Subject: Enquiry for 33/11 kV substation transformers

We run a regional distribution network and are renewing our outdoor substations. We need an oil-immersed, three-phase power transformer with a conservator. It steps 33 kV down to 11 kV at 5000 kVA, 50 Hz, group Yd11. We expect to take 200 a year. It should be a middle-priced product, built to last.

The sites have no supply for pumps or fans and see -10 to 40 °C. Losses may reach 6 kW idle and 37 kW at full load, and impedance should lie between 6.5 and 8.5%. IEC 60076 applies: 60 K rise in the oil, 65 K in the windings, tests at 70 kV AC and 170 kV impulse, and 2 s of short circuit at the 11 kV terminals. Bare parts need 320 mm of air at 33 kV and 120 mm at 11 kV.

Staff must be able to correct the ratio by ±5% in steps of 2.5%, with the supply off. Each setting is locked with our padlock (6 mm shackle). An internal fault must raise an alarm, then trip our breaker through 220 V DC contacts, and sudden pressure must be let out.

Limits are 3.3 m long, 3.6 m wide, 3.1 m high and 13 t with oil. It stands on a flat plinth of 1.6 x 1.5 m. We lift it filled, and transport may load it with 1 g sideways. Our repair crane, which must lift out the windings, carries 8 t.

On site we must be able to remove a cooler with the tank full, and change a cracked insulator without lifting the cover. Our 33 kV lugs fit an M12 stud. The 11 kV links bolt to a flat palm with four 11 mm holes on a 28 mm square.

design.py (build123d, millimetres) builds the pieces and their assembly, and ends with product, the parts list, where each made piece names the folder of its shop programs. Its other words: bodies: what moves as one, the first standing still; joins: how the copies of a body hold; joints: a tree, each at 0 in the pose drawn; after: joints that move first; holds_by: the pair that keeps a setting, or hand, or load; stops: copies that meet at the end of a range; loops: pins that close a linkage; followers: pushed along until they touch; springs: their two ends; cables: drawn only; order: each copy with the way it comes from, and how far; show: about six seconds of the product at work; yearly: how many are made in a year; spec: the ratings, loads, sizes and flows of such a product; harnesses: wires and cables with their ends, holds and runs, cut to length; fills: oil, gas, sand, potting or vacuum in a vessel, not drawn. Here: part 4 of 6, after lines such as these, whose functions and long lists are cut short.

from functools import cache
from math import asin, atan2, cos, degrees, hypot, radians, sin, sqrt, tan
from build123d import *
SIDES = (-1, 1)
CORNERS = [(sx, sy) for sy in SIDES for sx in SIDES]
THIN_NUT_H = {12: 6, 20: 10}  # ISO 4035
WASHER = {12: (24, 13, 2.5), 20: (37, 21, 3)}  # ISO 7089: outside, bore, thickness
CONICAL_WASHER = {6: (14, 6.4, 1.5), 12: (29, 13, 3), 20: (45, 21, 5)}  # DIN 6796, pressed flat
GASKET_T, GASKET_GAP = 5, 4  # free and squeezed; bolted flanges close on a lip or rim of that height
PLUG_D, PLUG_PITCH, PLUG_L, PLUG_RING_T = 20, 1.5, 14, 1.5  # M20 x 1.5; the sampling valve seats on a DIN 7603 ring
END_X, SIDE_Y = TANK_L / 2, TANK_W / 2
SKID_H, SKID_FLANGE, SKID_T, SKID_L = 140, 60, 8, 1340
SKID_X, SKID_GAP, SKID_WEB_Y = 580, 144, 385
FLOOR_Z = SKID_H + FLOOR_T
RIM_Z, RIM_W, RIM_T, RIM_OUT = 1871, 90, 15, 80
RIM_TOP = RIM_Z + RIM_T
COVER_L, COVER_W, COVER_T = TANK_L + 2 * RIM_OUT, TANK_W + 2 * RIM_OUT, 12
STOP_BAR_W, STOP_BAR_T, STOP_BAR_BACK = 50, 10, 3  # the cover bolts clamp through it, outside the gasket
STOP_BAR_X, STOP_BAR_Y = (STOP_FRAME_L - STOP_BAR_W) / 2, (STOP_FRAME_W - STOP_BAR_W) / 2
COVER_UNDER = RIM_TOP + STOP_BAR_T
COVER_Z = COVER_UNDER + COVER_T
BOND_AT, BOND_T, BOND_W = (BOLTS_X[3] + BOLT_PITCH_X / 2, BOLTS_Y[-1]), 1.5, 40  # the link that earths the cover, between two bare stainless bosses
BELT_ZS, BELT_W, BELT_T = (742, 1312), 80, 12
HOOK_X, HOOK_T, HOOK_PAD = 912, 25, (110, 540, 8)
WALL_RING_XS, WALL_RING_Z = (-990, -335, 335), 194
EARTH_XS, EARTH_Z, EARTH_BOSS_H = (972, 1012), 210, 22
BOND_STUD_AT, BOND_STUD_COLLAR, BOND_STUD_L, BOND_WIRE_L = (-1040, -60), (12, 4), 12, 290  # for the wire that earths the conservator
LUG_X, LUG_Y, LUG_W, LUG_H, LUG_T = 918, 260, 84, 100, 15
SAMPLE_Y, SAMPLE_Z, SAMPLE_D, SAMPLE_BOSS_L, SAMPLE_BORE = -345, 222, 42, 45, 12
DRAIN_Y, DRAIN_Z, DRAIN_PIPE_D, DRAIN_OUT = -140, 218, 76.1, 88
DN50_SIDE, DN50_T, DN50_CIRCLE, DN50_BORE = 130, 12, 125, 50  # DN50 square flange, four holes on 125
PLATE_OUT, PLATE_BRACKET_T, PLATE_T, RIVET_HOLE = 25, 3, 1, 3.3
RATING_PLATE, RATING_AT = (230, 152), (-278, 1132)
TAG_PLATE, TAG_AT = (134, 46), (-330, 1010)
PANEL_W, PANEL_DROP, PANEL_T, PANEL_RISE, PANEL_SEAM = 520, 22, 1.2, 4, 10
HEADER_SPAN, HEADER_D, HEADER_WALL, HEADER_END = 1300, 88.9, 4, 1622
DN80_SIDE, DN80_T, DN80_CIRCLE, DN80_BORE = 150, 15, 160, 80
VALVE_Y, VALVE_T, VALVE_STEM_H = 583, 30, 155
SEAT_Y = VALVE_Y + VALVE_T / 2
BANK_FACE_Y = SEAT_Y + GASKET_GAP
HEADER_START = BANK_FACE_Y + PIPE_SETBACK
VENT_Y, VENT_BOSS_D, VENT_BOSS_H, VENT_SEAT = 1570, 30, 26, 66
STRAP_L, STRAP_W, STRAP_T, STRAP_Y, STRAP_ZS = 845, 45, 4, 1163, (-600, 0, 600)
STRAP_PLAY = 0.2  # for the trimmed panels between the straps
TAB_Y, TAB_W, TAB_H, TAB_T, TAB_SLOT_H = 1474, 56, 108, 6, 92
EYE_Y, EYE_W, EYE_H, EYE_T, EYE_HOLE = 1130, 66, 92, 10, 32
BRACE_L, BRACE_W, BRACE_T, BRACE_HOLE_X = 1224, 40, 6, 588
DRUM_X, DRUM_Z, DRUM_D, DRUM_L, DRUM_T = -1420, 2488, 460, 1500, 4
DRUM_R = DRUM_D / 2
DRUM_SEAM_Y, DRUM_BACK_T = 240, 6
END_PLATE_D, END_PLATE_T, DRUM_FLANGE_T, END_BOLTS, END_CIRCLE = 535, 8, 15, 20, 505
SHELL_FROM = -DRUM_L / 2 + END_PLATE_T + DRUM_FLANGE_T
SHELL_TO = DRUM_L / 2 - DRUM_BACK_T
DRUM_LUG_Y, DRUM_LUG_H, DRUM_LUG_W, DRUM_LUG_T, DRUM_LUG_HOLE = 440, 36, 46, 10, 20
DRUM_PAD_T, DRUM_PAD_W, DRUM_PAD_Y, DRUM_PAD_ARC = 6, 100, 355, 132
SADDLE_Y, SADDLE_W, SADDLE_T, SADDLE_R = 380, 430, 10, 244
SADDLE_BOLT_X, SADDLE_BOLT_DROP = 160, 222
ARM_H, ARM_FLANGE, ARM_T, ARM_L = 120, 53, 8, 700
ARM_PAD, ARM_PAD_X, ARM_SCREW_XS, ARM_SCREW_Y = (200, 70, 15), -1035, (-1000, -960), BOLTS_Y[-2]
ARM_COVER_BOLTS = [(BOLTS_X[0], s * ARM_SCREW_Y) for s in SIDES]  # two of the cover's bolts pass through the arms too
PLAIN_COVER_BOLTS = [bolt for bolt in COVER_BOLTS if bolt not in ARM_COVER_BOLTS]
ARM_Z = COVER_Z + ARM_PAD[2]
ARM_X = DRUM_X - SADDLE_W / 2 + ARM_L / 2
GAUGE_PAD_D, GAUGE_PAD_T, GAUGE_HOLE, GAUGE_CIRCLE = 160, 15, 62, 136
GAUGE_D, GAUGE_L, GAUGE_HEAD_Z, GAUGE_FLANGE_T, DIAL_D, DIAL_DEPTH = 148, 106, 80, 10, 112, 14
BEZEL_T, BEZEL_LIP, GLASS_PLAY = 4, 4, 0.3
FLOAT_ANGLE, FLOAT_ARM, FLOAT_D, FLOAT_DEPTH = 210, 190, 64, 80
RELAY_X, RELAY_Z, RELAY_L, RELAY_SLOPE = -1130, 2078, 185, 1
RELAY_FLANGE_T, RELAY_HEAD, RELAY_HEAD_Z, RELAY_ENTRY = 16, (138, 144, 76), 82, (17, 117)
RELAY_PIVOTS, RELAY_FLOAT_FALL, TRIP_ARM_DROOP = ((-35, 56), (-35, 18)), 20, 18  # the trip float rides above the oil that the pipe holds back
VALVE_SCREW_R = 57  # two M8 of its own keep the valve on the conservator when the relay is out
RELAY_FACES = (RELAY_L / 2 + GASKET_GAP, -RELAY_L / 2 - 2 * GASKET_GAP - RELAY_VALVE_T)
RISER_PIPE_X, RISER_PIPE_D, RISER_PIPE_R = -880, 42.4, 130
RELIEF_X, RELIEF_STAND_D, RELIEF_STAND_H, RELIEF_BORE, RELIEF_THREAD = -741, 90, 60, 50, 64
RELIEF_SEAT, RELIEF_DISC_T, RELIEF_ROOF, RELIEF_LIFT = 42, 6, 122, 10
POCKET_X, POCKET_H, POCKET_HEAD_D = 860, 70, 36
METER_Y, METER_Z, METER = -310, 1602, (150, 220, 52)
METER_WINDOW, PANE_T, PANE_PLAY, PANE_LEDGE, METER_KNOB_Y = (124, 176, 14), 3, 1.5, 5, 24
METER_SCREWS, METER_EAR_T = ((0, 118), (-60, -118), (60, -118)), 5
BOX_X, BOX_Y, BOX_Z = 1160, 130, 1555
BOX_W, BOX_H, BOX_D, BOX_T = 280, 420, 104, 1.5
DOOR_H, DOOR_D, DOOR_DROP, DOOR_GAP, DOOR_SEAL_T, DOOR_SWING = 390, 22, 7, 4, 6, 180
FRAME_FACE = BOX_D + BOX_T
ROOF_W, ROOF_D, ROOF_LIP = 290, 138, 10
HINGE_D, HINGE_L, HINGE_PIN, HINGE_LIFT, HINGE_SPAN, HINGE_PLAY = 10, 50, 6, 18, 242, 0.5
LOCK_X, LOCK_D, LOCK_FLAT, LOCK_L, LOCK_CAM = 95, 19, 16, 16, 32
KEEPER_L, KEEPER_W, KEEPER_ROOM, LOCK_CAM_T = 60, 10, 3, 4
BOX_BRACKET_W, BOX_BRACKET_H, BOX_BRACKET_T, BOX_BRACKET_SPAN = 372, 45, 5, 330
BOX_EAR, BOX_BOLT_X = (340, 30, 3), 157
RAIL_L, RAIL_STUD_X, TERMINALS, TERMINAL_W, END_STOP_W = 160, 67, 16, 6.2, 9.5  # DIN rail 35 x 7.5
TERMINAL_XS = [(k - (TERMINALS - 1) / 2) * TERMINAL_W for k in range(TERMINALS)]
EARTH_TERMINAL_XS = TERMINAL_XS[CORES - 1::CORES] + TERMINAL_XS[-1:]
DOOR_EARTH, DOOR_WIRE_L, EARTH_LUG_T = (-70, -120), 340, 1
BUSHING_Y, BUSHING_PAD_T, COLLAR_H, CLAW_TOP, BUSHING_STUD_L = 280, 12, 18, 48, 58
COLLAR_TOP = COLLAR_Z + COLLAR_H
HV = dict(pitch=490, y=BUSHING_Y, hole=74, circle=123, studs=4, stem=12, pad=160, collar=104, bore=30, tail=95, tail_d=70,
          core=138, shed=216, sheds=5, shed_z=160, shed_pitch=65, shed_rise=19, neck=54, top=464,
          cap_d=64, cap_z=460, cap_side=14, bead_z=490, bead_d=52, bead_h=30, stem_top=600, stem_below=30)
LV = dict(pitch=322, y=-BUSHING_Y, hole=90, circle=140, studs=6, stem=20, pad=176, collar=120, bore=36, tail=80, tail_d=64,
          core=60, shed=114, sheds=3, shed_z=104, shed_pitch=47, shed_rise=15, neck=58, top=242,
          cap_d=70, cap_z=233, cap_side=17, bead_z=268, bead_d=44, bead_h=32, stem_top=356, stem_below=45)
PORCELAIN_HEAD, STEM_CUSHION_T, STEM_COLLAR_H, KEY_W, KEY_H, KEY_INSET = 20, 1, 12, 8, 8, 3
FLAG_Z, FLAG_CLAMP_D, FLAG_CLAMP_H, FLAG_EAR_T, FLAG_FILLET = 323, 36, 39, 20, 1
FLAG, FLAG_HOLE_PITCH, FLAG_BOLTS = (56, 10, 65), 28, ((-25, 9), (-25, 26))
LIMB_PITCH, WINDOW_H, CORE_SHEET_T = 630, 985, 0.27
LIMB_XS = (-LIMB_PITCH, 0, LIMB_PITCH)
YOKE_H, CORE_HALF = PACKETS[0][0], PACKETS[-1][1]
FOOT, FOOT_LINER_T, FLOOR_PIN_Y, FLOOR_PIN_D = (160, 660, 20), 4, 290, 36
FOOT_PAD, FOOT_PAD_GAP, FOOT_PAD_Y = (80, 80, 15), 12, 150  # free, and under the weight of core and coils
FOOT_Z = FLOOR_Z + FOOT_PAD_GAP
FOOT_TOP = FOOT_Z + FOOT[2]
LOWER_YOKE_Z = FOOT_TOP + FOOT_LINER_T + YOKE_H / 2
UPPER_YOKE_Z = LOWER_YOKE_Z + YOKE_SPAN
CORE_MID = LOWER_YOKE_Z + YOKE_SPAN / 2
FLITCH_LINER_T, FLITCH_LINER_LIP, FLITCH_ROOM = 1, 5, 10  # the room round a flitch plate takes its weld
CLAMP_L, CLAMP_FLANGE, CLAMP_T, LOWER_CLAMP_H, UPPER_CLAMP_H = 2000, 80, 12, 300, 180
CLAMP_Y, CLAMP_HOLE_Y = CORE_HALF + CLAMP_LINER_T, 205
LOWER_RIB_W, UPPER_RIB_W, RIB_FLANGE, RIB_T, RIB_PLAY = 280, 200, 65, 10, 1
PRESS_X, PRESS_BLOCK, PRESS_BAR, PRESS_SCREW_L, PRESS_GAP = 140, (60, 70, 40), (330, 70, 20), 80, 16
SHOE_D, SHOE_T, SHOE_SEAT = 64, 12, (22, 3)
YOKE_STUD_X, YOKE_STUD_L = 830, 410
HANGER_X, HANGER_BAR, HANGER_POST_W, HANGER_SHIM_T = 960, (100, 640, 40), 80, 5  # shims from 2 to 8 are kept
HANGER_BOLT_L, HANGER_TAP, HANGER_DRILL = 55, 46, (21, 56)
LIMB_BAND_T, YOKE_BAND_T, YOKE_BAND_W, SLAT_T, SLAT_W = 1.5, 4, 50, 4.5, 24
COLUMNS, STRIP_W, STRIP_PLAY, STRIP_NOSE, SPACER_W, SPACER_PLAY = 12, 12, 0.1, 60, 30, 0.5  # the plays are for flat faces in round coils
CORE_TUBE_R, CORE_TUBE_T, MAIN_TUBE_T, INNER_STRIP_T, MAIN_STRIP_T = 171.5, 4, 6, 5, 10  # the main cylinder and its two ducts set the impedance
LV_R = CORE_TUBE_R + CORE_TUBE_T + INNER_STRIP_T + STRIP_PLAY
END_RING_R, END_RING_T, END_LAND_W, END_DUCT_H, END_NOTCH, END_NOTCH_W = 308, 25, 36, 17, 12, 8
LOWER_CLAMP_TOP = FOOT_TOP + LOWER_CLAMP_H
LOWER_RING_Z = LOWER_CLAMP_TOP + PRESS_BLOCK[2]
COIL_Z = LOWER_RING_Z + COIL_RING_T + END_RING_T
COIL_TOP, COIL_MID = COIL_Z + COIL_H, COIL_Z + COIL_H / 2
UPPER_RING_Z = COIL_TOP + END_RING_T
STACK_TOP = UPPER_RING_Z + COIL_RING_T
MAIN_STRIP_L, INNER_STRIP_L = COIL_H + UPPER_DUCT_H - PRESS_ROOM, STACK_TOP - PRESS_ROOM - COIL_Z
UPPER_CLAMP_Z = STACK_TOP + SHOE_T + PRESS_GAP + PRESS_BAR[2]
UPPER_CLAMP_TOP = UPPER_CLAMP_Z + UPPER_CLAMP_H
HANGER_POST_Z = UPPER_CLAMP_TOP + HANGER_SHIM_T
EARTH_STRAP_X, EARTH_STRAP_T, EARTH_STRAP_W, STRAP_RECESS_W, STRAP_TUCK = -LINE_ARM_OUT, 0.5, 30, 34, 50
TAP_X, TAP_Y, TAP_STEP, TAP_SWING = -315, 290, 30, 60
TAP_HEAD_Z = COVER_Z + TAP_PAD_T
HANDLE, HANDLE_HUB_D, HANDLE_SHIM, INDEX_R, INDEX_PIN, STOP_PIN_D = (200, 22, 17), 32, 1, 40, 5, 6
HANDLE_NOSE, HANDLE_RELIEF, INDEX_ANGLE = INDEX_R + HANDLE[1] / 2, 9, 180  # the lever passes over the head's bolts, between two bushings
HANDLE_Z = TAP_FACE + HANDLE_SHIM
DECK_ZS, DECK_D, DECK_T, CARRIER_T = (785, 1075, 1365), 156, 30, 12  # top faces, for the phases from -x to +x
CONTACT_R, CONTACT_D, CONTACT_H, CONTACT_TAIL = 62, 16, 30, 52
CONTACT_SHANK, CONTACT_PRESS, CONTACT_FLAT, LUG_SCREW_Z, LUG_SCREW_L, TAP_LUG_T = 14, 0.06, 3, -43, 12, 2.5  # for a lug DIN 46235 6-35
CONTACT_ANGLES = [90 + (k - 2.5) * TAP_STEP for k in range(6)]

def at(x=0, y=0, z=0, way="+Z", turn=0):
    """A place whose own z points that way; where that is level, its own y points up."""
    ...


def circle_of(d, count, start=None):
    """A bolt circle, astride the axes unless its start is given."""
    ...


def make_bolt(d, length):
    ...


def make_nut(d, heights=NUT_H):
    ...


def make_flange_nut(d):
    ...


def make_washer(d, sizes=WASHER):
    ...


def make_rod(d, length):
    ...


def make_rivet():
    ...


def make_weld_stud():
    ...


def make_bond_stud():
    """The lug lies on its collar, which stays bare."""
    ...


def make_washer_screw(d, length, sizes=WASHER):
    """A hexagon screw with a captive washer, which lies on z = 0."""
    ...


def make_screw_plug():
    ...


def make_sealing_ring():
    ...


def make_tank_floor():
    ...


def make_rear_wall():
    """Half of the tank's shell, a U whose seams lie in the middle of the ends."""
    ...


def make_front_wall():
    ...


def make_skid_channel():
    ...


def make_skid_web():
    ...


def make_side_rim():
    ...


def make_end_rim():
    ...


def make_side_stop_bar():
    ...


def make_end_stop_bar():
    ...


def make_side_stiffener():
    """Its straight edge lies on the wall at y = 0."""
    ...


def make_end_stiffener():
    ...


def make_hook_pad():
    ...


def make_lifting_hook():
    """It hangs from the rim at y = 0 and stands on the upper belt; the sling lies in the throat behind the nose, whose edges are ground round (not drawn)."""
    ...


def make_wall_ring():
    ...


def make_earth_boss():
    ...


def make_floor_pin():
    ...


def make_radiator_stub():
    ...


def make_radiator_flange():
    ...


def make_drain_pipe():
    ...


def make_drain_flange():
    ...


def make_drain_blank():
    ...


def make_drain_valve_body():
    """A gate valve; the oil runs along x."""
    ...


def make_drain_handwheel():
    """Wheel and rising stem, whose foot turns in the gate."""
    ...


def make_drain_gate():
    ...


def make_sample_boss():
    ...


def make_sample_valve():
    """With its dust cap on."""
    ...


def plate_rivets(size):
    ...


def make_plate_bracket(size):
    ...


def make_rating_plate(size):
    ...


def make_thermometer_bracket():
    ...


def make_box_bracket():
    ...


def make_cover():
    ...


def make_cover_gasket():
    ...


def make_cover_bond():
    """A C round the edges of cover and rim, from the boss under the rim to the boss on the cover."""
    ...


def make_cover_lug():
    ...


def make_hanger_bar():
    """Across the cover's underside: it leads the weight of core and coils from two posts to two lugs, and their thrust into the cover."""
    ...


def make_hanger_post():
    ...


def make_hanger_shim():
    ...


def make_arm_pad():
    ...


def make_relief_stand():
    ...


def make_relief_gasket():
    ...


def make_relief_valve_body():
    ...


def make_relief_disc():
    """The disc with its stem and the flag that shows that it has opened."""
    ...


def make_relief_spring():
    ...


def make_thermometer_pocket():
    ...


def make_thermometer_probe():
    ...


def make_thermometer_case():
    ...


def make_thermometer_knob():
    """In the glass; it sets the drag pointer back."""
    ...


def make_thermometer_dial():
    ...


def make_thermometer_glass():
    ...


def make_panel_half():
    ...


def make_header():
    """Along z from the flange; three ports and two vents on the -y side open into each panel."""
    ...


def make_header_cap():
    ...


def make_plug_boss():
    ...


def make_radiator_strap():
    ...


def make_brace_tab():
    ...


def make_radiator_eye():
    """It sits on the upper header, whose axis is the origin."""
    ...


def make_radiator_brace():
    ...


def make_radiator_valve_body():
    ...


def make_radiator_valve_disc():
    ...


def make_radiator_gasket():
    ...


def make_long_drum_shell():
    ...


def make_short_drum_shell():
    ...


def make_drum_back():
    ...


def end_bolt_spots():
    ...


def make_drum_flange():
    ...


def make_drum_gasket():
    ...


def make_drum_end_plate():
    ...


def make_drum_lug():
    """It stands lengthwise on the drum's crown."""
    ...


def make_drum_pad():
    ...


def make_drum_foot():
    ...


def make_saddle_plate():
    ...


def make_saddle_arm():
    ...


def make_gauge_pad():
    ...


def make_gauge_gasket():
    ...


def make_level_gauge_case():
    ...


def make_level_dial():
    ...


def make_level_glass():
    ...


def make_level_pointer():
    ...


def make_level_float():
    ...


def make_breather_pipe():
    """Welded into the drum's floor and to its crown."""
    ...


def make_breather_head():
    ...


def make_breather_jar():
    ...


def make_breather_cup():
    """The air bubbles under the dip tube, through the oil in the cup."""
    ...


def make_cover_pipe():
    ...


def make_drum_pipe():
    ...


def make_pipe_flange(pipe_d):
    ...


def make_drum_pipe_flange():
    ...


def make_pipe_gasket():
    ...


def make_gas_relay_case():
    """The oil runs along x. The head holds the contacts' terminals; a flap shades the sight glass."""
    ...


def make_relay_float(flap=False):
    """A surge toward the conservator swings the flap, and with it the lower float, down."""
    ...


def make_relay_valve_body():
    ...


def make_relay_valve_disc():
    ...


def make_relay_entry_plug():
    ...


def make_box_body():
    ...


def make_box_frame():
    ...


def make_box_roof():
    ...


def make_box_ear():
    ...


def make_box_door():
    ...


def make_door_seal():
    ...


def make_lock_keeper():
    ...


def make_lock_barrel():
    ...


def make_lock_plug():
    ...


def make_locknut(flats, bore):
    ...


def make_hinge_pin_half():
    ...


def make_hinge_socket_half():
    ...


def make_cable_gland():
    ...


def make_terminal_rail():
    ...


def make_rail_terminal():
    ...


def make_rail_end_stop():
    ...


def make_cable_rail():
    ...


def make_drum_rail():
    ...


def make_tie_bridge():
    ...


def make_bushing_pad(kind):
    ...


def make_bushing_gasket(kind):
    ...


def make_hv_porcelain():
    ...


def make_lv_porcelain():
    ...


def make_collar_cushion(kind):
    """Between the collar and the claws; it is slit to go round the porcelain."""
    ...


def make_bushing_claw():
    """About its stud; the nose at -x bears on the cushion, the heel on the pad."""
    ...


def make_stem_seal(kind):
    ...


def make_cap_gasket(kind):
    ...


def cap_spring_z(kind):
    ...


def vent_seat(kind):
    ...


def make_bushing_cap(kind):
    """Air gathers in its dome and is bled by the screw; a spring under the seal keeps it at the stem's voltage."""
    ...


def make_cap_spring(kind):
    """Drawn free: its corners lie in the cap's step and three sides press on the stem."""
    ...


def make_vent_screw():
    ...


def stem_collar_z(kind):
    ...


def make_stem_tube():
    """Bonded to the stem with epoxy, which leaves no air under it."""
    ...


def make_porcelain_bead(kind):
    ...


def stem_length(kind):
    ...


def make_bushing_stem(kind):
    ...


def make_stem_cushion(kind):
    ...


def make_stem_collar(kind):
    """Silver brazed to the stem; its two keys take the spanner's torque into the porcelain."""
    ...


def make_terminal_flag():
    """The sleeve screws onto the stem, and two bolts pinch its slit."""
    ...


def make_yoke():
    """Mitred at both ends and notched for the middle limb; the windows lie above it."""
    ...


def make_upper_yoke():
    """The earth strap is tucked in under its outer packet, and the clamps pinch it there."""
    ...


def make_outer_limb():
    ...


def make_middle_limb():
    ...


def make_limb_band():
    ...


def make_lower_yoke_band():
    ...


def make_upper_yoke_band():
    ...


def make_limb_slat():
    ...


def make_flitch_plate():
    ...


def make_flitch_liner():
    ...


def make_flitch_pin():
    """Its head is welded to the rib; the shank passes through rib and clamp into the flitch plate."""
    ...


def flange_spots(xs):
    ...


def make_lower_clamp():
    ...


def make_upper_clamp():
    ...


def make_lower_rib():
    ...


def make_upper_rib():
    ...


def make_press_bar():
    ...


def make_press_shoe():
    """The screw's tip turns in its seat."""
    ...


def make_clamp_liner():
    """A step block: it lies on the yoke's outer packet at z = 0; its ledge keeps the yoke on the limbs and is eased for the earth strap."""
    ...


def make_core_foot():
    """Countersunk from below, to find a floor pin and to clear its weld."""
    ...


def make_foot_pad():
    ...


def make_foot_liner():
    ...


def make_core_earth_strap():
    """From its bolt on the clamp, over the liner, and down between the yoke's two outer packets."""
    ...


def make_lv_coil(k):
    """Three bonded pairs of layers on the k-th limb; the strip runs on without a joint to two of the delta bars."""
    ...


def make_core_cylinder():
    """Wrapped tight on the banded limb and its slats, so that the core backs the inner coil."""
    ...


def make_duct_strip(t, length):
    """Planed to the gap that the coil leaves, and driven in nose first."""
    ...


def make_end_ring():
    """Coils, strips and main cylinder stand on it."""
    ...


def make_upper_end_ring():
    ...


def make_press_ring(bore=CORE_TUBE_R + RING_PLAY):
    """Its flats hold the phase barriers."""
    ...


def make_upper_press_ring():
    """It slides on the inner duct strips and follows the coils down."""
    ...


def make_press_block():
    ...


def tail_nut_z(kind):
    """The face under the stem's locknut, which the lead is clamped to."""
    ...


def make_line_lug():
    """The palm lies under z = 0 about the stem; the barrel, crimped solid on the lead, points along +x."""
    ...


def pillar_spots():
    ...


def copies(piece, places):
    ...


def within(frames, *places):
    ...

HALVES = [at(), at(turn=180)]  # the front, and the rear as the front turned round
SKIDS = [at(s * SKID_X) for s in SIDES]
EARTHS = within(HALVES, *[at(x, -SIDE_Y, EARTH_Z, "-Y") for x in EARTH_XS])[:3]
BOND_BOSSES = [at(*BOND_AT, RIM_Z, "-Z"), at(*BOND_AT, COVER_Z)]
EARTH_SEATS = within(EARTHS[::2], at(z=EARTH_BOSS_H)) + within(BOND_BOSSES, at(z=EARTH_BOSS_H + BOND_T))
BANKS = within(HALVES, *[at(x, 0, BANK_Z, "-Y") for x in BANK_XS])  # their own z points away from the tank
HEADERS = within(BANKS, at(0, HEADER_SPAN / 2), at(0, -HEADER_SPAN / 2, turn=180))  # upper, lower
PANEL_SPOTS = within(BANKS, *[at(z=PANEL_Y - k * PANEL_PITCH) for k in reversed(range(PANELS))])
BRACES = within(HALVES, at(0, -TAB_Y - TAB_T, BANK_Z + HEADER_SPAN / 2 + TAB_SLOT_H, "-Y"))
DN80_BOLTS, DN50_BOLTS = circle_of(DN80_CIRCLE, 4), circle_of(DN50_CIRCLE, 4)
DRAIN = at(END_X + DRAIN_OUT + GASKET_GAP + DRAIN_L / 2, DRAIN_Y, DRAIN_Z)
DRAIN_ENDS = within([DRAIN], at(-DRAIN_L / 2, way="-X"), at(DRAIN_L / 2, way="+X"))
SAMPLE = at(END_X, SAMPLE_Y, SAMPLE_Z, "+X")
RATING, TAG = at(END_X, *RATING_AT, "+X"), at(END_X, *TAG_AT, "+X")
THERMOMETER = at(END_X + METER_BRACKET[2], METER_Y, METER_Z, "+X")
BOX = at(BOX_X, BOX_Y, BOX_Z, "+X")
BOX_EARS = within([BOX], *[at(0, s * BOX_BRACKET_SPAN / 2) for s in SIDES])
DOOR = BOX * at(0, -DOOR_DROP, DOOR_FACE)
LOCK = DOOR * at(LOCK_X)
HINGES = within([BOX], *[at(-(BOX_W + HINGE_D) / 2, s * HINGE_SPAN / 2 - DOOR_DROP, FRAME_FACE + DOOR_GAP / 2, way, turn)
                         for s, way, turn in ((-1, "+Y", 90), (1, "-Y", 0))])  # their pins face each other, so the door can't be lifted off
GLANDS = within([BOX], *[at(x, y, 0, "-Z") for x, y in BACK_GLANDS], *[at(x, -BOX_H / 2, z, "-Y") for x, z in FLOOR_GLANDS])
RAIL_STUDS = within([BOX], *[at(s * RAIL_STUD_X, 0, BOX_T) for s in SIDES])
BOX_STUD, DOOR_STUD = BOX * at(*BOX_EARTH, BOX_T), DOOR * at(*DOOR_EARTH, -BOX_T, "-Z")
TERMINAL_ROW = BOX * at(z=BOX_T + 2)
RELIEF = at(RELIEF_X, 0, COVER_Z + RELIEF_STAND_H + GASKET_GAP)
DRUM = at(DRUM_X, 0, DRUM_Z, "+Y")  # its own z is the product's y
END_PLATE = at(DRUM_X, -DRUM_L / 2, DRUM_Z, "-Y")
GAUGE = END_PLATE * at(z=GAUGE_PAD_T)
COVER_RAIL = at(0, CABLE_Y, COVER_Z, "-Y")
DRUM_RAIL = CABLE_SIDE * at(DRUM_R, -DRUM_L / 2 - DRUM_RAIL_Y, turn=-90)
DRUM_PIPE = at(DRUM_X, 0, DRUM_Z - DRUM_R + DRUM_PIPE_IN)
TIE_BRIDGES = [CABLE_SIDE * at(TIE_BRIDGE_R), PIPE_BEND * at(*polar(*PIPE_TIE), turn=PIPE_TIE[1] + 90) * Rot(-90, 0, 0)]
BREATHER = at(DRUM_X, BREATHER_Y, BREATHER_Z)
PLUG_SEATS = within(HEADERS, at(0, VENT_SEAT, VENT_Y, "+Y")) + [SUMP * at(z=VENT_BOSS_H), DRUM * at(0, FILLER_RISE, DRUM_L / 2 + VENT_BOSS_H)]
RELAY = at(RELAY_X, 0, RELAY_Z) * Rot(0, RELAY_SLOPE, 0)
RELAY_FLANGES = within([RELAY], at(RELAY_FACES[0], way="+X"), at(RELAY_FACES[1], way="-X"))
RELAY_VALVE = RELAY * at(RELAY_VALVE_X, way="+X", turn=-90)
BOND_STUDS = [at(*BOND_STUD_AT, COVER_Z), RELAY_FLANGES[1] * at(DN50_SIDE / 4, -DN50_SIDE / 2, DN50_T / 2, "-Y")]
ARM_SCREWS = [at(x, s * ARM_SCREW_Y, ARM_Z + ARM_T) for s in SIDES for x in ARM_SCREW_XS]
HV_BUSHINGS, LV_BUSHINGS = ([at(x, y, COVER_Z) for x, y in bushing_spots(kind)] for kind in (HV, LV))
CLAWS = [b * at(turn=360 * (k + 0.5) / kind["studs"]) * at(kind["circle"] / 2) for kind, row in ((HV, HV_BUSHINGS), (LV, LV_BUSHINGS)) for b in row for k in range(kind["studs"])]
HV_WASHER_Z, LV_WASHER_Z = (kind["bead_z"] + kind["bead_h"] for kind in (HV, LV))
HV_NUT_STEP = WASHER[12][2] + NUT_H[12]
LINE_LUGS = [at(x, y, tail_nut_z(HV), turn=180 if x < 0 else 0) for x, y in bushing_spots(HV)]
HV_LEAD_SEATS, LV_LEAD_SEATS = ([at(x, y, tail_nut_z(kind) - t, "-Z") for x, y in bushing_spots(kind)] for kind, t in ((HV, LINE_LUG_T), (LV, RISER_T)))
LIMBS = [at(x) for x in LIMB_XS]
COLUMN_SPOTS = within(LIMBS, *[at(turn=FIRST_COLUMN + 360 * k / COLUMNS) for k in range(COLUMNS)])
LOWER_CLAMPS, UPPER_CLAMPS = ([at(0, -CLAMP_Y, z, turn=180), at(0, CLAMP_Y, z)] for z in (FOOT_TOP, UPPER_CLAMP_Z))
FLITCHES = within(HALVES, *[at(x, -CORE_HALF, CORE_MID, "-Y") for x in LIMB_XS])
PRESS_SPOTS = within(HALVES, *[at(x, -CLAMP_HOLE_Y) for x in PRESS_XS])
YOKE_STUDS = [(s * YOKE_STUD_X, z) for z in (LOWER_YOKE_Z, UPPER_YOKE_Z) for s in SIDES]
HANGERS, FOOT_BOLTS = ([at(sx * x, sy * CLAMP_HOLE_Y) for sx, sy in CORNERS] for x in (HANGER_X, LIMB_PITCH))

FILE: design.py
TAP = at(TAP_X, TAP_Y)
TAP_LEVER = TAP * at(z=HANDLE_Z, turn=INDEX_ANGLE - 90)
PLUNGER = TAP_LEVER * at(0, INDEX_R, HANDLE[2])
DECKS = [TAP * at(z=z) for z in DECK_ZS]
CONTACTS = within(DECKS, *[at(turn=angle) * at(CONTACT_R) for angle in CONTACT_ANGLES])
LUG_SEATS = within(CONTACTS, at(CONTACT_FLAT, 0, LUG_SCREW_Z, "+X"))
PILLARS = within([TAP], *[at(x, y) for x, y in pillar_spots()])

if __name__ == "__main__":
    assembly = Compound(children=[
        at(z=SKID_H) * make_tank_floor(),  # Tank floor-1
        at(z=FLOOR_Z) * make_front_wall(),  # Front wall-1
        at(z=FLOOR_Z, turn=180) * make_rear_wall(),  # Rear wall-1
        *copies(make_skid_channel(), within(SKIDS, at(-SKID_GAP / 2, turn=90), at(SKID_GAP / 2, turn=-90))),  # Skid channel
        *copies(make_skid_web(), within(SKIDS, *[at(0, s * SKID_WEB_Y + SKID_T / 2, SKID_H / 2, "-Y") for s in SIDES])),  # Skid web
        *copies(make_side_rim(), within(HALVES, at(0, -(COVER_W - RIM_W) / 2, RIM_Z))),  # Side rim
        *copies(make_end_rim(), within(HALVES, at((COVER_L - RIM_W) / 2, 0, RIM_Z))),  # End rim
        *copies(make_side_stop_bar(), within(HALVES, at(0, -STOP_BAR_Y, RIM_TOP))),  # Side stop bar
        *copies(make_end_stop_bar(), within(HALVES, at(STOP_BAR_X, 0, RIM_TOP))),  # End stop bar
        *copies(make_side_stiffener(), within(HALVES, *[at(0, -SIDE_Y, z) for z in BELT_ZS])),  # Side stiffener
        *copies(make_end_stiffener(), within(HALVES, *[at(END_X + BELT_W / 2, 0, z) for z in BELT_ZS])),  # End stiffener
        *copies(make_hook_pad(), within(HALVES, *[at(s * HOOK_X, -SIDE_Y, RIM_Z - HOOK_PAD[1] / 2, "-Y") for s in SIDES])),  # Hook pad
        *copies(make_lifting_hook(), within(HALVES, *[at(s * HOOK_X + HOOK_T / 2, -SIDE_Y - HOOK_PAD[2], RIM_Z, "-X") for s in SIDES])),  # Lifting hook
        *copies(make_wall_ring(), within(HALVES, *[at(x, -SIDE_Y, WALL_RING_Z, "-Y") for x in WALL_RING_XS])),  # Wall ring
        *copies(make_earth_boss(), EARTHS + BOND_BOSSES),  # Earth boss
        *copies(make_washer_screw(12, 20), EARTH_SEATS),  # Earth bolt
        *copies(make_floor_pin(), within(HALVES, at(LIMB_PITCH, FLOOR_PIN_Y, FLOOR_Z))),  # Floor pin
        *copies(make_radiator_stub(), within(HEADERS, at(z=SIDE_Y))),  # Radiator stub
        at(END_X, DRAIN_Y, DRAIN_Z, "+X") * make_drain_pipe(),  # Drain pipe-1
        DRAIN_ENDS[0] * at(z=GASKET_GAP) * make_drain_flange(),  # Drain flange-1
        DRAIN_ENDS[1] * at(z=GASKET_GAP) * make_drain_blank(),  # Drain blank-1
        DRAIN * make_drain_valve_body(),  # Drain valve body-1
        DRAIN * make_drain_handwheel(),  # Drain handwheel-1
        DRAIN * make_drain_gate(),  # Drain gate-1
        *copies(make_bolt(12, 30), within(DRAIN_ENDS, *[at(x, y, GASKET_GAP + DN50_T) for x, y in DN50_BOLTS])),  # Drain bolt
        SAMPLE * make_sample_boss(),  # Sample boss-1
        SAMPLE * at(z=SAMPLE_BOSS_L) * make_sealing_ring(),  # Sealing ring-1
        SAMPLE * at(z=SAMPLE_BOSS_L + PLUG_RING_T) * make_sample_valve(),  # Sample valve-1
        RATING * make_plate_bracket(RATING_PLATE),  # Rating bracket-1
        RATING * at(z=PLATE_OUT) * make_rating_plate(RATING_PLATE),  # Rating plate-1
        TAG * make_plate_bracket(TAG_PLATE),  # Tag bracket-1
        TAG * at(z=PLATE_OUT) * make_rating_plate(TAG_PLATE),  # Tag plate-1
        *copies(make_rivet(), [p * at(x, y, PLATE_OUT + PLATE_T) for p, size in ((RATING, RATING_PLATE), (TAG, TAG_PLATE)) for x, y in plate_rivets(size)]),  # Plate rivet
        at(END_X, METER_Y, METER_Z, "+X", 90) * make_thermometer_bracket(),  # Thermometer bracket-1
        *copies(make_box_bracket(), within(BOX_EARS, at(z=END_X - BOX_X))),  # Box bracket

        at(z=RIM_TOP + STOP_BAR_T / 2) * make_cover_gasket(),  # Cover gasket-1
        at(z=COVER_UNDER) * make_cover(),  # Cover-1
        *copies(make_bolt(16, 65), [at(x, y, COVER_Z) for x, y in PLAIN_COVER_BOLTS]),  # Cover bolt
        *copies(make_bolt(16, 80), [at(x, y, ARM_Z + ARM_T) for x, y in ARM_COVER_BOLTS]),  # Long cover bolt
        *copies(make_flange_nut(16), [at(x, y, RIM_Z, "-Z") for x, y in PLAIN_COVER_BOLTS + ARM_COVER_BOLTS]),  # Cover nut
        at(*BOND_AT, RIM_Z - EARTH_BOSS_H, turn=90) * make_cover_bond(),  # Cover bond-1
        *copies(make_bond_stud(), BOND_STUDS),  # Bond stud
        *copies(make_flange_nut(6), within(BOND_STUDS, at(z=BOND_STUD_COLLAR[1] + EARTH_LUG_T))),  # Bond nut
        *copies(make_cover_lug(), [at(sx * LUG_X, sy * LUG_Y + LUG_T / 2, COVER_Z, "-Y") for sx, sy in CORNERS]),  # Cover lug
        *copies(make_hanger_bar(), [at(s * HANGER_X, 0, COVER_UNDER - HANGER_BAR[2]) for s in SIDES]),  # Hanger bar
        *copies(make_arm_pad(), [at(ARM_PAD_X, s * ARM_SCREW_Y, COVER_Z) for s in SIDES]),  # Arm pad
        at(RELIEF_X, 0, COVER_Z) * make_relief_stand(),  # Relief stand-1
        RELIEF * at(z=-GASKET_GAP) * make_relief_gasket(),  # Relief gasket-1
        RELIEF * make_relief_valve_body(),  # Relief valve body-1
        RELIEF * make_relief_disc(),  # Relief disc-1
        RELIEF * at(z=RELIEF_SEAT + RELIEF_DISC_T) * make_relief_spring(),  # Relief spring-1
        at(POCKET_X, 0, COVER_Z) * make_thermometer_pocket(),  # Thermometer pocket-1
        at(POCKET_X, 0, COVER_Z + POCKET_H) * make_thermometer_probe(),  # Thermometer probe-1
        THERMOMETER * make_thermometer_case(),  # Thermometer case-1
        THERMOMETER * at(z=METER[2] - 8) * make_thermometer_dial(),  # Thermometer dial-1
        THERMOMETER * at(z=METER[2] - PANE_T) * make_thermometer_glass(),  # Thermometer glass-1
        THERMOMETER * at(0, METER_KNOB_Y, METER[2]) * make_thermometer_knob(),  # Thermometer knob-1
        *copies(make_bolt(5, 10), within([THERMOMETER], *[at(x, y, METER_EAR_T) for x, y in METER_SCREWS])),  # Thermometer screw

        *copies(make_panel_half(), within(PANEL_SPOTS, at(), at(way="-Z"))),  # Panel half
        *copies(make_header(), within(HEADERS, at(z=HEADER_START))),  # Header
        *copies(make_header_cap(), within(HEADERS, at(z=HEADER_END))),  # Header cap
        *copies(make_radiator_flange(), within(HEADERS, at(z=BANK_FACE_Y))),  # Radiator flange
        *copies(make_radiator_strap(), within(BANKS, *[at(s * (PANEL_W + STRAP_PLAY) / 2, z, STRAP_Y, way, 90) for s, way in ((-1, "-X"), (1, "+X")) for z in STRAP_ZS])),  # Radiator strap
        *copies(make_brace_tab(), within(HEADERS, at(z=TAB_Y))),  # Brace tab
        *copies(make_radiator_eye(), within(HEADERS[::2], at(z=EYE_Y))),  # Radiator eye
        *copies(make_plug_boss(), within(PLUG_SEATS, at(z=-VENT_BOSS_H))),  # Plug boss

        *copies(make_screw_plug(), PLUG_SEATS),  # Screw plug
        *copies(make_radiator_valve_body(), within(HEADERS, at(z=VALVE_Y))),  # Radiator valve body
        *copies(make_radiator_valve_disc(), within(HEADERS, at(z=VALVE_Y))),  # Radiator valve disc
        *copies(make_radiator_gasket(), within(HEADERS, at(z=SEAT_Y))),  # Radiator gasket
        *copies(make_bolt(16, 45), within(HEADERS, *[at(x, y, BANK_FACE_Y + DN80_T) for x, y in DN80_BOLTS])),  # Radiator bolt
        *copies(make_radiator_brace(), BRACES),  # Radiator brace
        *copies(make_washer_screw(12, 30), within(BRACES, *[at(s * BRACE_HOLE_X, 0, BRACE_T) for s in SIDES])),  # Brace bolt
        *copies(make_nut(12), within(BRACES, *[at(s * BRACE_HOLE_X, 0, -TAB_T, "-Z") for s in SIDES])),  # Brace nut

        DRUM * at(z=SHELL_FROM) * make_long_drum_shell(),  # Long drum shell-1
        DRUM * at(z=DRUM_SEAM_Y) * make_short_drum_shell(),  # Short drum shell-1
        DRUM * at(z=SHELL_TO) * make_drum_back(),  # Drum back-1
        DRUM * at(z=SHELL_FROM, way="-Z") * make_drum_flange(),  # Drum flange-1
        END_PLATE * at(z=-END_PLATE_T - GASKET_GAP) * make_drum_gasket(),  # Drum gasket-1
        END_PLATE * at(z=-END_PLATE_T) * make_drum_end_plate(),  # Drum end plate-1
        *copies(make_bolt(10, 20), [END_PLATE * at(x, y) for x, y in end_bolt_spots()]),  # Drum bolt
        *copies(make_drum_lug(), [at(DRUM_X - DRUM_LUG_T / 2, s * DRUM_LUG_Y, DRUM_Z + DRUM_R, "+X") for s in SIDES]),  # Drum lug
        *copies(make_drum_pad(), [DRUM * at(z=s * DRUM_PAD_Y) for s in SIDES]),  # Drum pad
        *copies(make_drum_foot(), [DRUM * at(z=-SADDLE_Y), DRUM * at(z=SADDLE_Y - SADDLE_T)]),  # Drum foot
        *copies(make_saddle_plate(), [DRUM * at(z=-SADDLE_Y - SADDLE_T), DRUM * at(z=SADDLE_Y)]),  # Saddle plate
        *copies(make_saddle_arm(), [at(ARM_X, -SADDLE_Y, ARM_Z), at(ARM_X, SADDLE_Y, ARM_Z + ARM_H, "-Z")]),  # Saddle arm
        *copies(make_washer_screw(12, 25, CONICAL_WASHER), ARM_SCREWS),  # Arm bolt
        *copies(make_bolt(16, 40), [DRUM * at(sx * SADDLE_BOLT_X, -SADDLE_BOLT_DROP, sy * (SADDLE_Y + SADDLE_T), "+Z" if sy > 0 else "-Z") for sx, sy in CORNERS]),  # Saddle bolt
        *copies(make_nut(16), [DRUM * at(sx * SADDLE_BOLT_X, -SADDLE_BOLT_DROP, sy * (SADDLE_Y - SADDLE_T), "-Z" if sy > 0 else "+Z") for sx, sy in CORNERS]),  # Saddle nut
        END_PLATE * make_gauge_pad(),  # Gauge pad-1
        *copies(make_gauge_gasket(), [GAUGE * at(z=-GASKET_GAP), TAP * at(z=TAP_HEAD_Z - GASKET_GAP)]),  # Gauge gasket
        GAUGE * make_level_gauge_case(),  # Level gauge case-1
        GAUGE * at(z=GAUGE_L - DIAL_DEPTH) * make_level_dial(),  # Level dial-1
        GAUGE * at(z=GAUGE_L - BEZEL_T - PANE_T) * make_level_glass(),  # Level glass-1
        GAUGE * at(turn=FLOAT_ANGLE) * make_level_pointer(),  # Level pointer-1
        GAUGE * at(turn=FLOAT_ANGLE) * at(-8, 0, -FLOAT_DEPTH, "+X") * make_level_float(),  # Level float-1
        *copies(make_bolt(8, 20), [GAUGE * at(x, y, GAUGE_FLANGE_T) for x, y in circle_of(GAUGE_CIRCLE, 4)]),  # Gauge bolt
        BREATHER * make_breather_pipe(),  # Breather pipe-1
        BREATHER * make_breather_head(),  # Breather head-1
        BREATHER * make_breather_jar(),  # Breather jar-1
        BREATHER * make_breather_cup(),  # Breather cup-1

        at(RISER_PIPE_X, 0, COVER_UNDER) * make_cover_pipe(),  # Cover pipe-1
        DRUM_PIPE * make_drum_pipe(),  # Drum pipe-1
        RELAY_FLANGES[0] * make_pipe_flange(RISER_PIPE_D),  # Cover pipe flange-1
        RELAY_FLANGES[1] * make_drum_pipe_flange(),  # Drum pipe flange-1
        *copies(make_pipe_gasket(), DRAIN_ENDS + within([RELAY], *[at(x, way="+X") for x in (RELAY_L / 2, -RELAY_L / 2 - GASKET_GAP, RELAY_FACES[1])])),  # Pipe gasket
        RELAY * make_gas_relay_case(),  # Gas relay case-1
        RELAY * at(RELAY_PIVOTS[0][0], 0, RELAY_PIVOTS[0][1]) * make_relay_float(),  # Alarm float-1
        RELAY * at(RELAY_PIVOTS[1][0], 0, RELAY_PIVOTS[1][1]) * make_relay_float(flap=True),  # Trip float-1
        RELAY * at(RELAY_ENTRY[0], -RELAY_HEAD[1] / 2 - 3, RELAY_ENTRY[1], "-Y") * make_relay_entry_plug(),  # Relay entry plug-1
        RELAY_VALVE * make_relay_valve_body(),  # Relay valve body-1
        RELAY_VALVE * make_relay_valve_disc(),  # Relay valve disc-1
        *copies(make_bolt(12, 30), [RELAY_FLANGES[0] * at(x, y, DN50_T) for x, y in DN50_BOLTS]),  # Short relay bolt
        *copies(make_bolt(12, 60), [RELAY_FLANGES[1] * at(x, y, DN50_T) for x, y in DN50_BOLTS]),  # Long relay bolt
        *copies(make_bolt(8, 30), [RELAY_FLANGES[1] * at(0, s * VALVE_SCREW_R, DN50_T) for s in SIDES]),  # Relay valve screw

        BOX * make_box_body(),  # Box body-1
        BOX * at(z=BOX_D) * make_box_frame(),  # Box frame-1
        BOX * at(0, BOX_H / 2 + BOX_T - ROOF_LIP, ROOF_D / 2 - 3, "+Y") * make_box_roof(),  # Box roof-1
        *copies(make_box_ear(), within(BOX_EARS, at(z=-BOX_EAR[2]))),  # Box ear
        *copies(make_bolt(8, 20), within(BOX_EARS, *[at(s * BOX_BOLT_X) for s in SIDES])),  # Box bolt
        *copies(make_nut(8), within(BOX_EARS, *[at(s * BOX_BOLT_X, 0, -BOX_EAR[2] - BOX_BRACKET_T, "-Z") for s in SIDES])),  # Box nut
        DOOR * at(way="-Z") * make_box_door(),  # Box door-1
        BOX * at(0, -DOOR_DROP, FRAME_FACE) * make_door_seal(),  # Door seal-1
        *copies(make_hinge_pin_half(), [hinge * at(turn=-90 * s) for s, hinge in zip(SIDES, HINGES)]),  # Hinge pin half
        *copies(make_hinge_socket_half(), [HINGES[0], HINGES[1] * at(z=HINGE_PLAY)]),  # Hinge socket half
        BOX * at(LOCK_X + LOCK_CAM + KEEPER_ROOM, -DOOR_DROP, FRAME_FACE) * make_lock_keeper(),  # Lock keeper-1
        LOCK * make_lock_barrel(),  # Lock barrel-1
        LOCK * make_lock_plug(),  # Lock plug-1
        LOCK * at(z=-BOX_T, way="-Z") * make_locknut(22, LOCK_D),  # Lock nut-1
        *copies(make_cable_gland(), GLANDS),  # Cable gland
        *copies(make_locknut(24, PLUG_D), within(GLANDS, at(z=-BOX_T, way="-Z"))),  # Gland nut
        *copies(make_weld_stud(), RAIL_STUDS + [BOX_STUD, DOOR_STUD]),  # Weld stud
        *copies(make_flange_nut(5), [BOX_STUD * at(z=2 * EARTH_LUG_T), DOOR_STUD * at(z=EARTH_LUG_T)]),  # Earth nut
        *copies(make_nut(5), within(RAIL_STUDS, at(z=1))),  # Stud nut
        BOX * at(z=BOX_T) * make_terminal_rail(),  # Terminal rail-1
        *copies(make_rail_terminal(), [TERMINAL_ROW * at(x) for x in TERMINAL_XS if x not in EARTH_TERMINAL_XS]),  # Rail terminal
        *copies(make_rail_terminal(), [TERMINAL_ROW * at(x) for x in EARTH_TERMINAL_XS]),  # Earth terminal
        *copies(make_rail_end_stop(), [TERMINAL_ROW * at(s * (TERMINALS * TERMINAL_W + END_STOP_W) / 2) for s in SIDES]),  # Rail end stop
        COVER_RAIL * make_cable_rail(),  # Cable rail-1
        DRUM_RAIL * make_drum_rail(),  # Drum rail-1
        *copies(make_tie_bridge(), TIE_BRIDGES),  # Tie bridge

        *copies(make_bushing_pad(HV), HV_BUSHINGS),  # HV pad
        *copies(make_bushing_gasket(HV), within(HV_BUSHINGS, at(z=BUSHING_PAD_T))),  # HV gasket
        *copies(make_hv_porcelain(), HV_BUSHINGS),  # HV porcelain
        *copies(make_collar_cushion(HV), within(HV_BUSHINGS, at(z=COLLAR_TOP))),  # HV collar cushion
        *copies(make_cap_gasket(HV), within(HV_BUSHINGS, at(z=HV["top"]))),  # HV cap gasket
        *copies(make_bushing_cap(HV), within(HV_BUSHINGS, at(z=HV["cap_z"]))),  # HV cap
        *copies(make_cap_spring(HV), within(HV_BUSHINGS, at(z=cap_spring_z(HV)))),  # HV cap contact
        *copies(make_stem_seal(HV), within(HV_BUSHINGS, at(z=HV["bead_z"] - GASKET_GAP))),  # HV stem seal
        *copies(make_porcelain_bead(HV), within(HV_BUSHINGS, at(z=HV["bead_z"]))),  # HV top ring
        *copies(make_bushing_stem(HV), within(HV_BUSHINGS, at(z=HV["stem_top"] - stem_length(HV)))),  # HV stem
        *copies(make_stem_collar(HV), within(HV_BUSHINGS, at(z=stem_collar_z(HV)))),  # HV stem collar
        *copies(make_stem_cushion(HV), within(HV_BUSHINGS, at(z=stem_collar_z(HV) + STEM_COLLAR_H))),  # HV stem cushion
        *copies(make_nut(12, THIN_NUT_H), within(HV_BUSHINGS, at(z=tail_nut_z(HV) - COVER_Z))),  # HV locknut
        *copies(make_stem_tube(), within(HV_BUSHINGS, at(z=-HV["tail"]))),  # HV stem tube
        *copies(make_washer(12, CONICAL_WASHER), HV_LEAD_SEATS),  # HV lead washer
        *copies(make_nut(12), within(HV_LEAD_SEATS, at(z=CONICAL_WASHER[12][2]))),  # HV lead nut
        *copies(make_line_lug(), LINE_LUGS),  # Line lug
        *copies(make_washer(12), [b * at(z=HV_WASHER_Z + k * HV_NUT_STEP) for k in range(3) for b in HV_BUSHINGS]),  # HV washer
        *copies(make_nut(12), [b * at(z=HV_WASHER_Z + WASHER[12][2] + k * HV_NUT_STEP) for k in range(3) for b in HV_BUSHINGS]),  # HV nut
        *copies(make_bushing_pad(LV), LV_BUSHINGS),  # LV pad
        *copies(make_bushing_gasket(LV), within(LV_BUSHINGS, at(z=BUSHING_PAD_T))),  # LV gasket
        *copies(make_lv_porcelain(), LV_BUSHINGS),  # LV porcelain
        *copies(make_collar_cushion(LV), within(LV_BUSHINGS, at(z=COLLAR_TOP))),  # LV collar cushion
        *copies(make_cap_gasket(LV), within(LV_BUSHINGS, at(z=LV["top"]))),  # LV cap gasket
        *copies(make_bushing_cap(LV), within(LV_BUSHINGS, at(z=LV["cap_z"]))),  # LV cap
        *copies(make_cap_spring(LV), within(LV_BUSHINGS, at(z=cap_spring_z(LV)))),  # LV cap contact
        *copies(make_stem_seal(LV), within(LV_BUSHINGS, at(z=LV["bead_z"] - GASKET_GAP))),  # LV stem seal
        *copies(make_vent_screw(), [b * at(z=kind["cap_z"]) * vent_seat(kind) for kind, row in ((HV, HV_BUSHINGS), (LV, LV_BUSHINGS)) for b in row]),  # Vent screw
        *copies(make_porcelain_bead(LV), within(LV_BUSHINGS, at(z=LV["bead_z"]))),  # LV top ring
        *copies(make_bushing_stem(LV), within(LV_BUSHINGS, at(z=LV["stem_top"] - stem_length(LV)))),  # LV stem
        *copies(make_stem_collar(LV), within(LV_BUSHINGS, at(z=stem_collar_z(LV)))),  # LV stem collar
        *copies(make_stem_cushion(LV), within(LV_BUSHINGS, at(z=stem_collar_z(LV) + STEM_COLLAR_H))),  # LV stem cushion
        *copies(make_nut(20, THIN_NUT_H), within(LV_BUSHINGS, at(z=tail_nut_z(LV) - COVER_Z))),  # LV locknut
        *copies(make_washer(20, CONICAL_WASHER), LV_LEAD_SEATS),  # LV lead washer
        *copies(make_nut(20), within(LV_LEAD_SEATS, at(z=CONICAL_WASHER[20][2]))),  # LV lead nut
        *copies(make_washer(20), within(LV_BUSHINGS, at(z=LV_WASHER_Z))),  # LV washer
        *copies(make_nut(20), within(LV_BUSHINGS, at(z=LV_WASHER_Z + WASHER[20][2]))),  # LV nut
        *copies(make_terminal_flag(), within(LV_BUSHINGS, at(z=FLAG_Z))),  # Terminal flag
        *copies(make_bolt(8, 20), within(LV_BUSHINGS, *[at(x, -FLAG_EAR_T / 2, FLAG_Z + z, "-Y") for x, z in FLAG_BOLTS])),  # Flag bolt
        *copies(make_rod(10, BUSHING_STUD_L), within(CLAWS, at(z=BUSHING_STUD_L + 0.5))),  # Claw stud
        *copies(make_bushing_claw(), within(CLAWS, at(z=BUSHING_PAD_T))),  # Bushing claw
        *copies(make_nut(10), within(CLAWS, at(z=CLAW_TOP))),  # Claw nut

        *copies(make_core_foot(), [at(s * LIMB_PITCH, 0, FOOT_Z) for s in SIDES]),  # Core foot
        *copies(make_foot_pad(), [at(sx * LIMB_PITCH, sy * FOOT_PAD_Y, FLOOR_Z) for sx, sy in CORNERS]),  # Foot pad
        *copies(make_foot_liner(), [at(s * LIMB_PITCH, 0, FOOT_TOP) for s in SIDES]),  # Foot liner
        *copies(make_bolt(16, 30), within(FOOT_BOLTS, at(z=FOOT_TOP + CLAMP_T))),  # Foot bolt
        at(z=LOWER_YOKE_Z) * make_yoke(),  # Core yoke-1
        at(z=UPPER_YOKE_Z, way="-Z") * make_upper_yoke(),  # Upper core yoke-1
        *copies(make_outer_limb(), within(HALVES, at(LIMB_PITCH, 0, CORE_MID))),  # Outer core limb
        at(z=CORE_MID) * make_middle_limb(),  # Middle core limb-1
        *copies(make_flitch_liner(), FLITCHES),  # Flitch liner
        *copies(make_flitch_plate(), within(FLITCHES, at(z=FLITCH_LINER_T))),  # Flitch plate
        *copies(make_limb_band(), within(LIMBS, at(z=COIL_MID))),  # Limb band
        *copies(make_limb_slat(), within(LIMBS, *[at(turn=90 * k) * at(CLAMP_Y + LIMB_BAND_T + SLAT_T / 2, 0, LOWER_RING_Z) for k in range(4)])),  # Limb slat
        *copies(make_clamp_liner(), [h * at(0, -CORE_HALF, z, "-Y", turn) for z, turn in ((LOWER_YOKE_Z, 180), (UPPER_YOKE_Z, 0)) for h in HALVES]),  # Clamp liner
        *copies(make_lower_clamp(), LOWER_CLAMPS),  # Lower clamp
        *copies(make_upper_clamp(), UPPER_CLAMPS),  # Upper clamp
        *copies(make_lower_rib(), within(LOWER_CLAMPS, *[at(x - LOWER_RIB_W / 2, CLAMP_T, LOWER_CLAMP_H / 2, "+X", -90) for x in LIMB_XS])),  # Lower rib
        *copies(make_upper_rib(), within(UPPER_CLAMPS, *[at(x - UPPER_RIB_W / 2, CLAMP_T, UPPER_CLAMP_H / 2, "+X", -90) for x in LIMB_XS])),  # Upper rib
        *copies(make_flitch_pin(), within(UPPER_CLAMPS, *[at(x, CLAMP_T + RIB_T, UPPER_CLAMP_H / 2, "+Y") for x in LIMB_XS])),  # Flitch pin
        *copies(make_press_bar(), within(UPPER_CLAMPS, *[at(x, y, -PRESS_BAR[2]) for x, y in flange_spots(LIMB_XS)])),  # Press bar
        *copies(make_lower_yoke_band(), [at(s * LIMB_PITCH / 2, 0, LOWER_YOKE_Z, "+X", 90) for s in SIDES]),  # Lower yoke band
        *copies(make_upper_yoke_band(), [at(s * LIMB_PITCH / 2, 0, UPPER_YOKE_Z, "+X", 90) for s in SIDES]),  # Upper yoke band
        *copies(make_rod(24, YOKE_STUD_L), [at(x, YOKE_STUD_L / 2, z, "+Y") for x, z in YOKE_STUDS]),  # Yoke stud
        *copies(make_nut(24), [at(x, s * (CLAMP_Y + CLAMP_T), z, way) for s, way in ((-1, "-Y"), (1, "+Y")) for x, z in YOKE_STUDS]),  # Yoke nut
        *copies(make_press_shoe(), within(PRESS_SPOTS, at(z=STACK_TOP))),  # Press shoe
        *copies(make_bolt(20, PRESS_SCREW_L), within(PRESS_SPOTS, at(z=STACK_TOP + SHOE_T - SHOE_SEAT[1] + PRESS_SCREW_L))),  # Press screw
        *copies(make_nut(20), within(PRESS_SPOTS, at(z=UPPER_CLAMP_Z + CLAMP_T))),  # Press locknut
        *copies(make_hanger_shim(), within(HANGERS, at(z=UPPER_CLAMP_TOP))),  # Hanger shim
        *copies(make_hanger_post(), within(HANGERS, at(z=HANGER_POST_Z))),  # Hanger post
        *copies(make_bolt(24, HANGER_BOLT_L), within(HANGERS, at(z=UPPER_CLAMP_TOP - CLAMP_T, way="-Z"))),  # Hanger bolt
        at(EARTH_STRAP_X, -CLAMP_HOLE_Y, UPPER_CLAMP_TOP, turn=90) * make_core_earth_strap(),  # Core earth strap-1
        at(EARTH_STRAP_X, -CLAMP_HOLE_Y, UPPER_CLAMP_TOP + EARTH_STRAP_T) * make_bolt(10, 12),  # Strap bolt-1
        *copies(make_press_block(), within(PRESS_SPOTS, at(z=LOWER_CLAMP_TOP))),  # Press block
        *copies(make_press_ring(), within(LIMBS, at(z=LOWER_RING_Z))),  # Press ring
        *copies(make_upper_press_ring(), within(LIMBS, at(z=UPPER_RING_Z))),  # Upper press ring
        *copies(make_end_ring(), within(LIMBS, at(z=COIL_Z))),  # End ring
        *copies(make_upper_end_ring(), within(LIMBS, at(0, 0, COIL_TOP, "-Z", 180))),  # Upper end ring
        *copies(make_core_cylinder(), within(LIMBS, at(z=COIL_Z - END_RING_T))),  # Core cylinder
        LIMBS[0] * at(z=COIL_Z) * make_lv_coil(0),  # LV winding a-1
        LIMBS[1] * at(z=COIL_Z) * make_lv_coil(1),  # LV winding b-1
        LIMBS[2] * at(z=COIL_Z) * make_lv_coil(2),  # LV winding c-1
        *copies(make_duct_strip(INNER_STRIP_T, INNER_STRIP_L), within(COLUMN_SPOTS, at(LV_R - STRIP_PLAY - INNER_STRIP_T / 2, 0, COIL_Z))),  # Inner duct strip
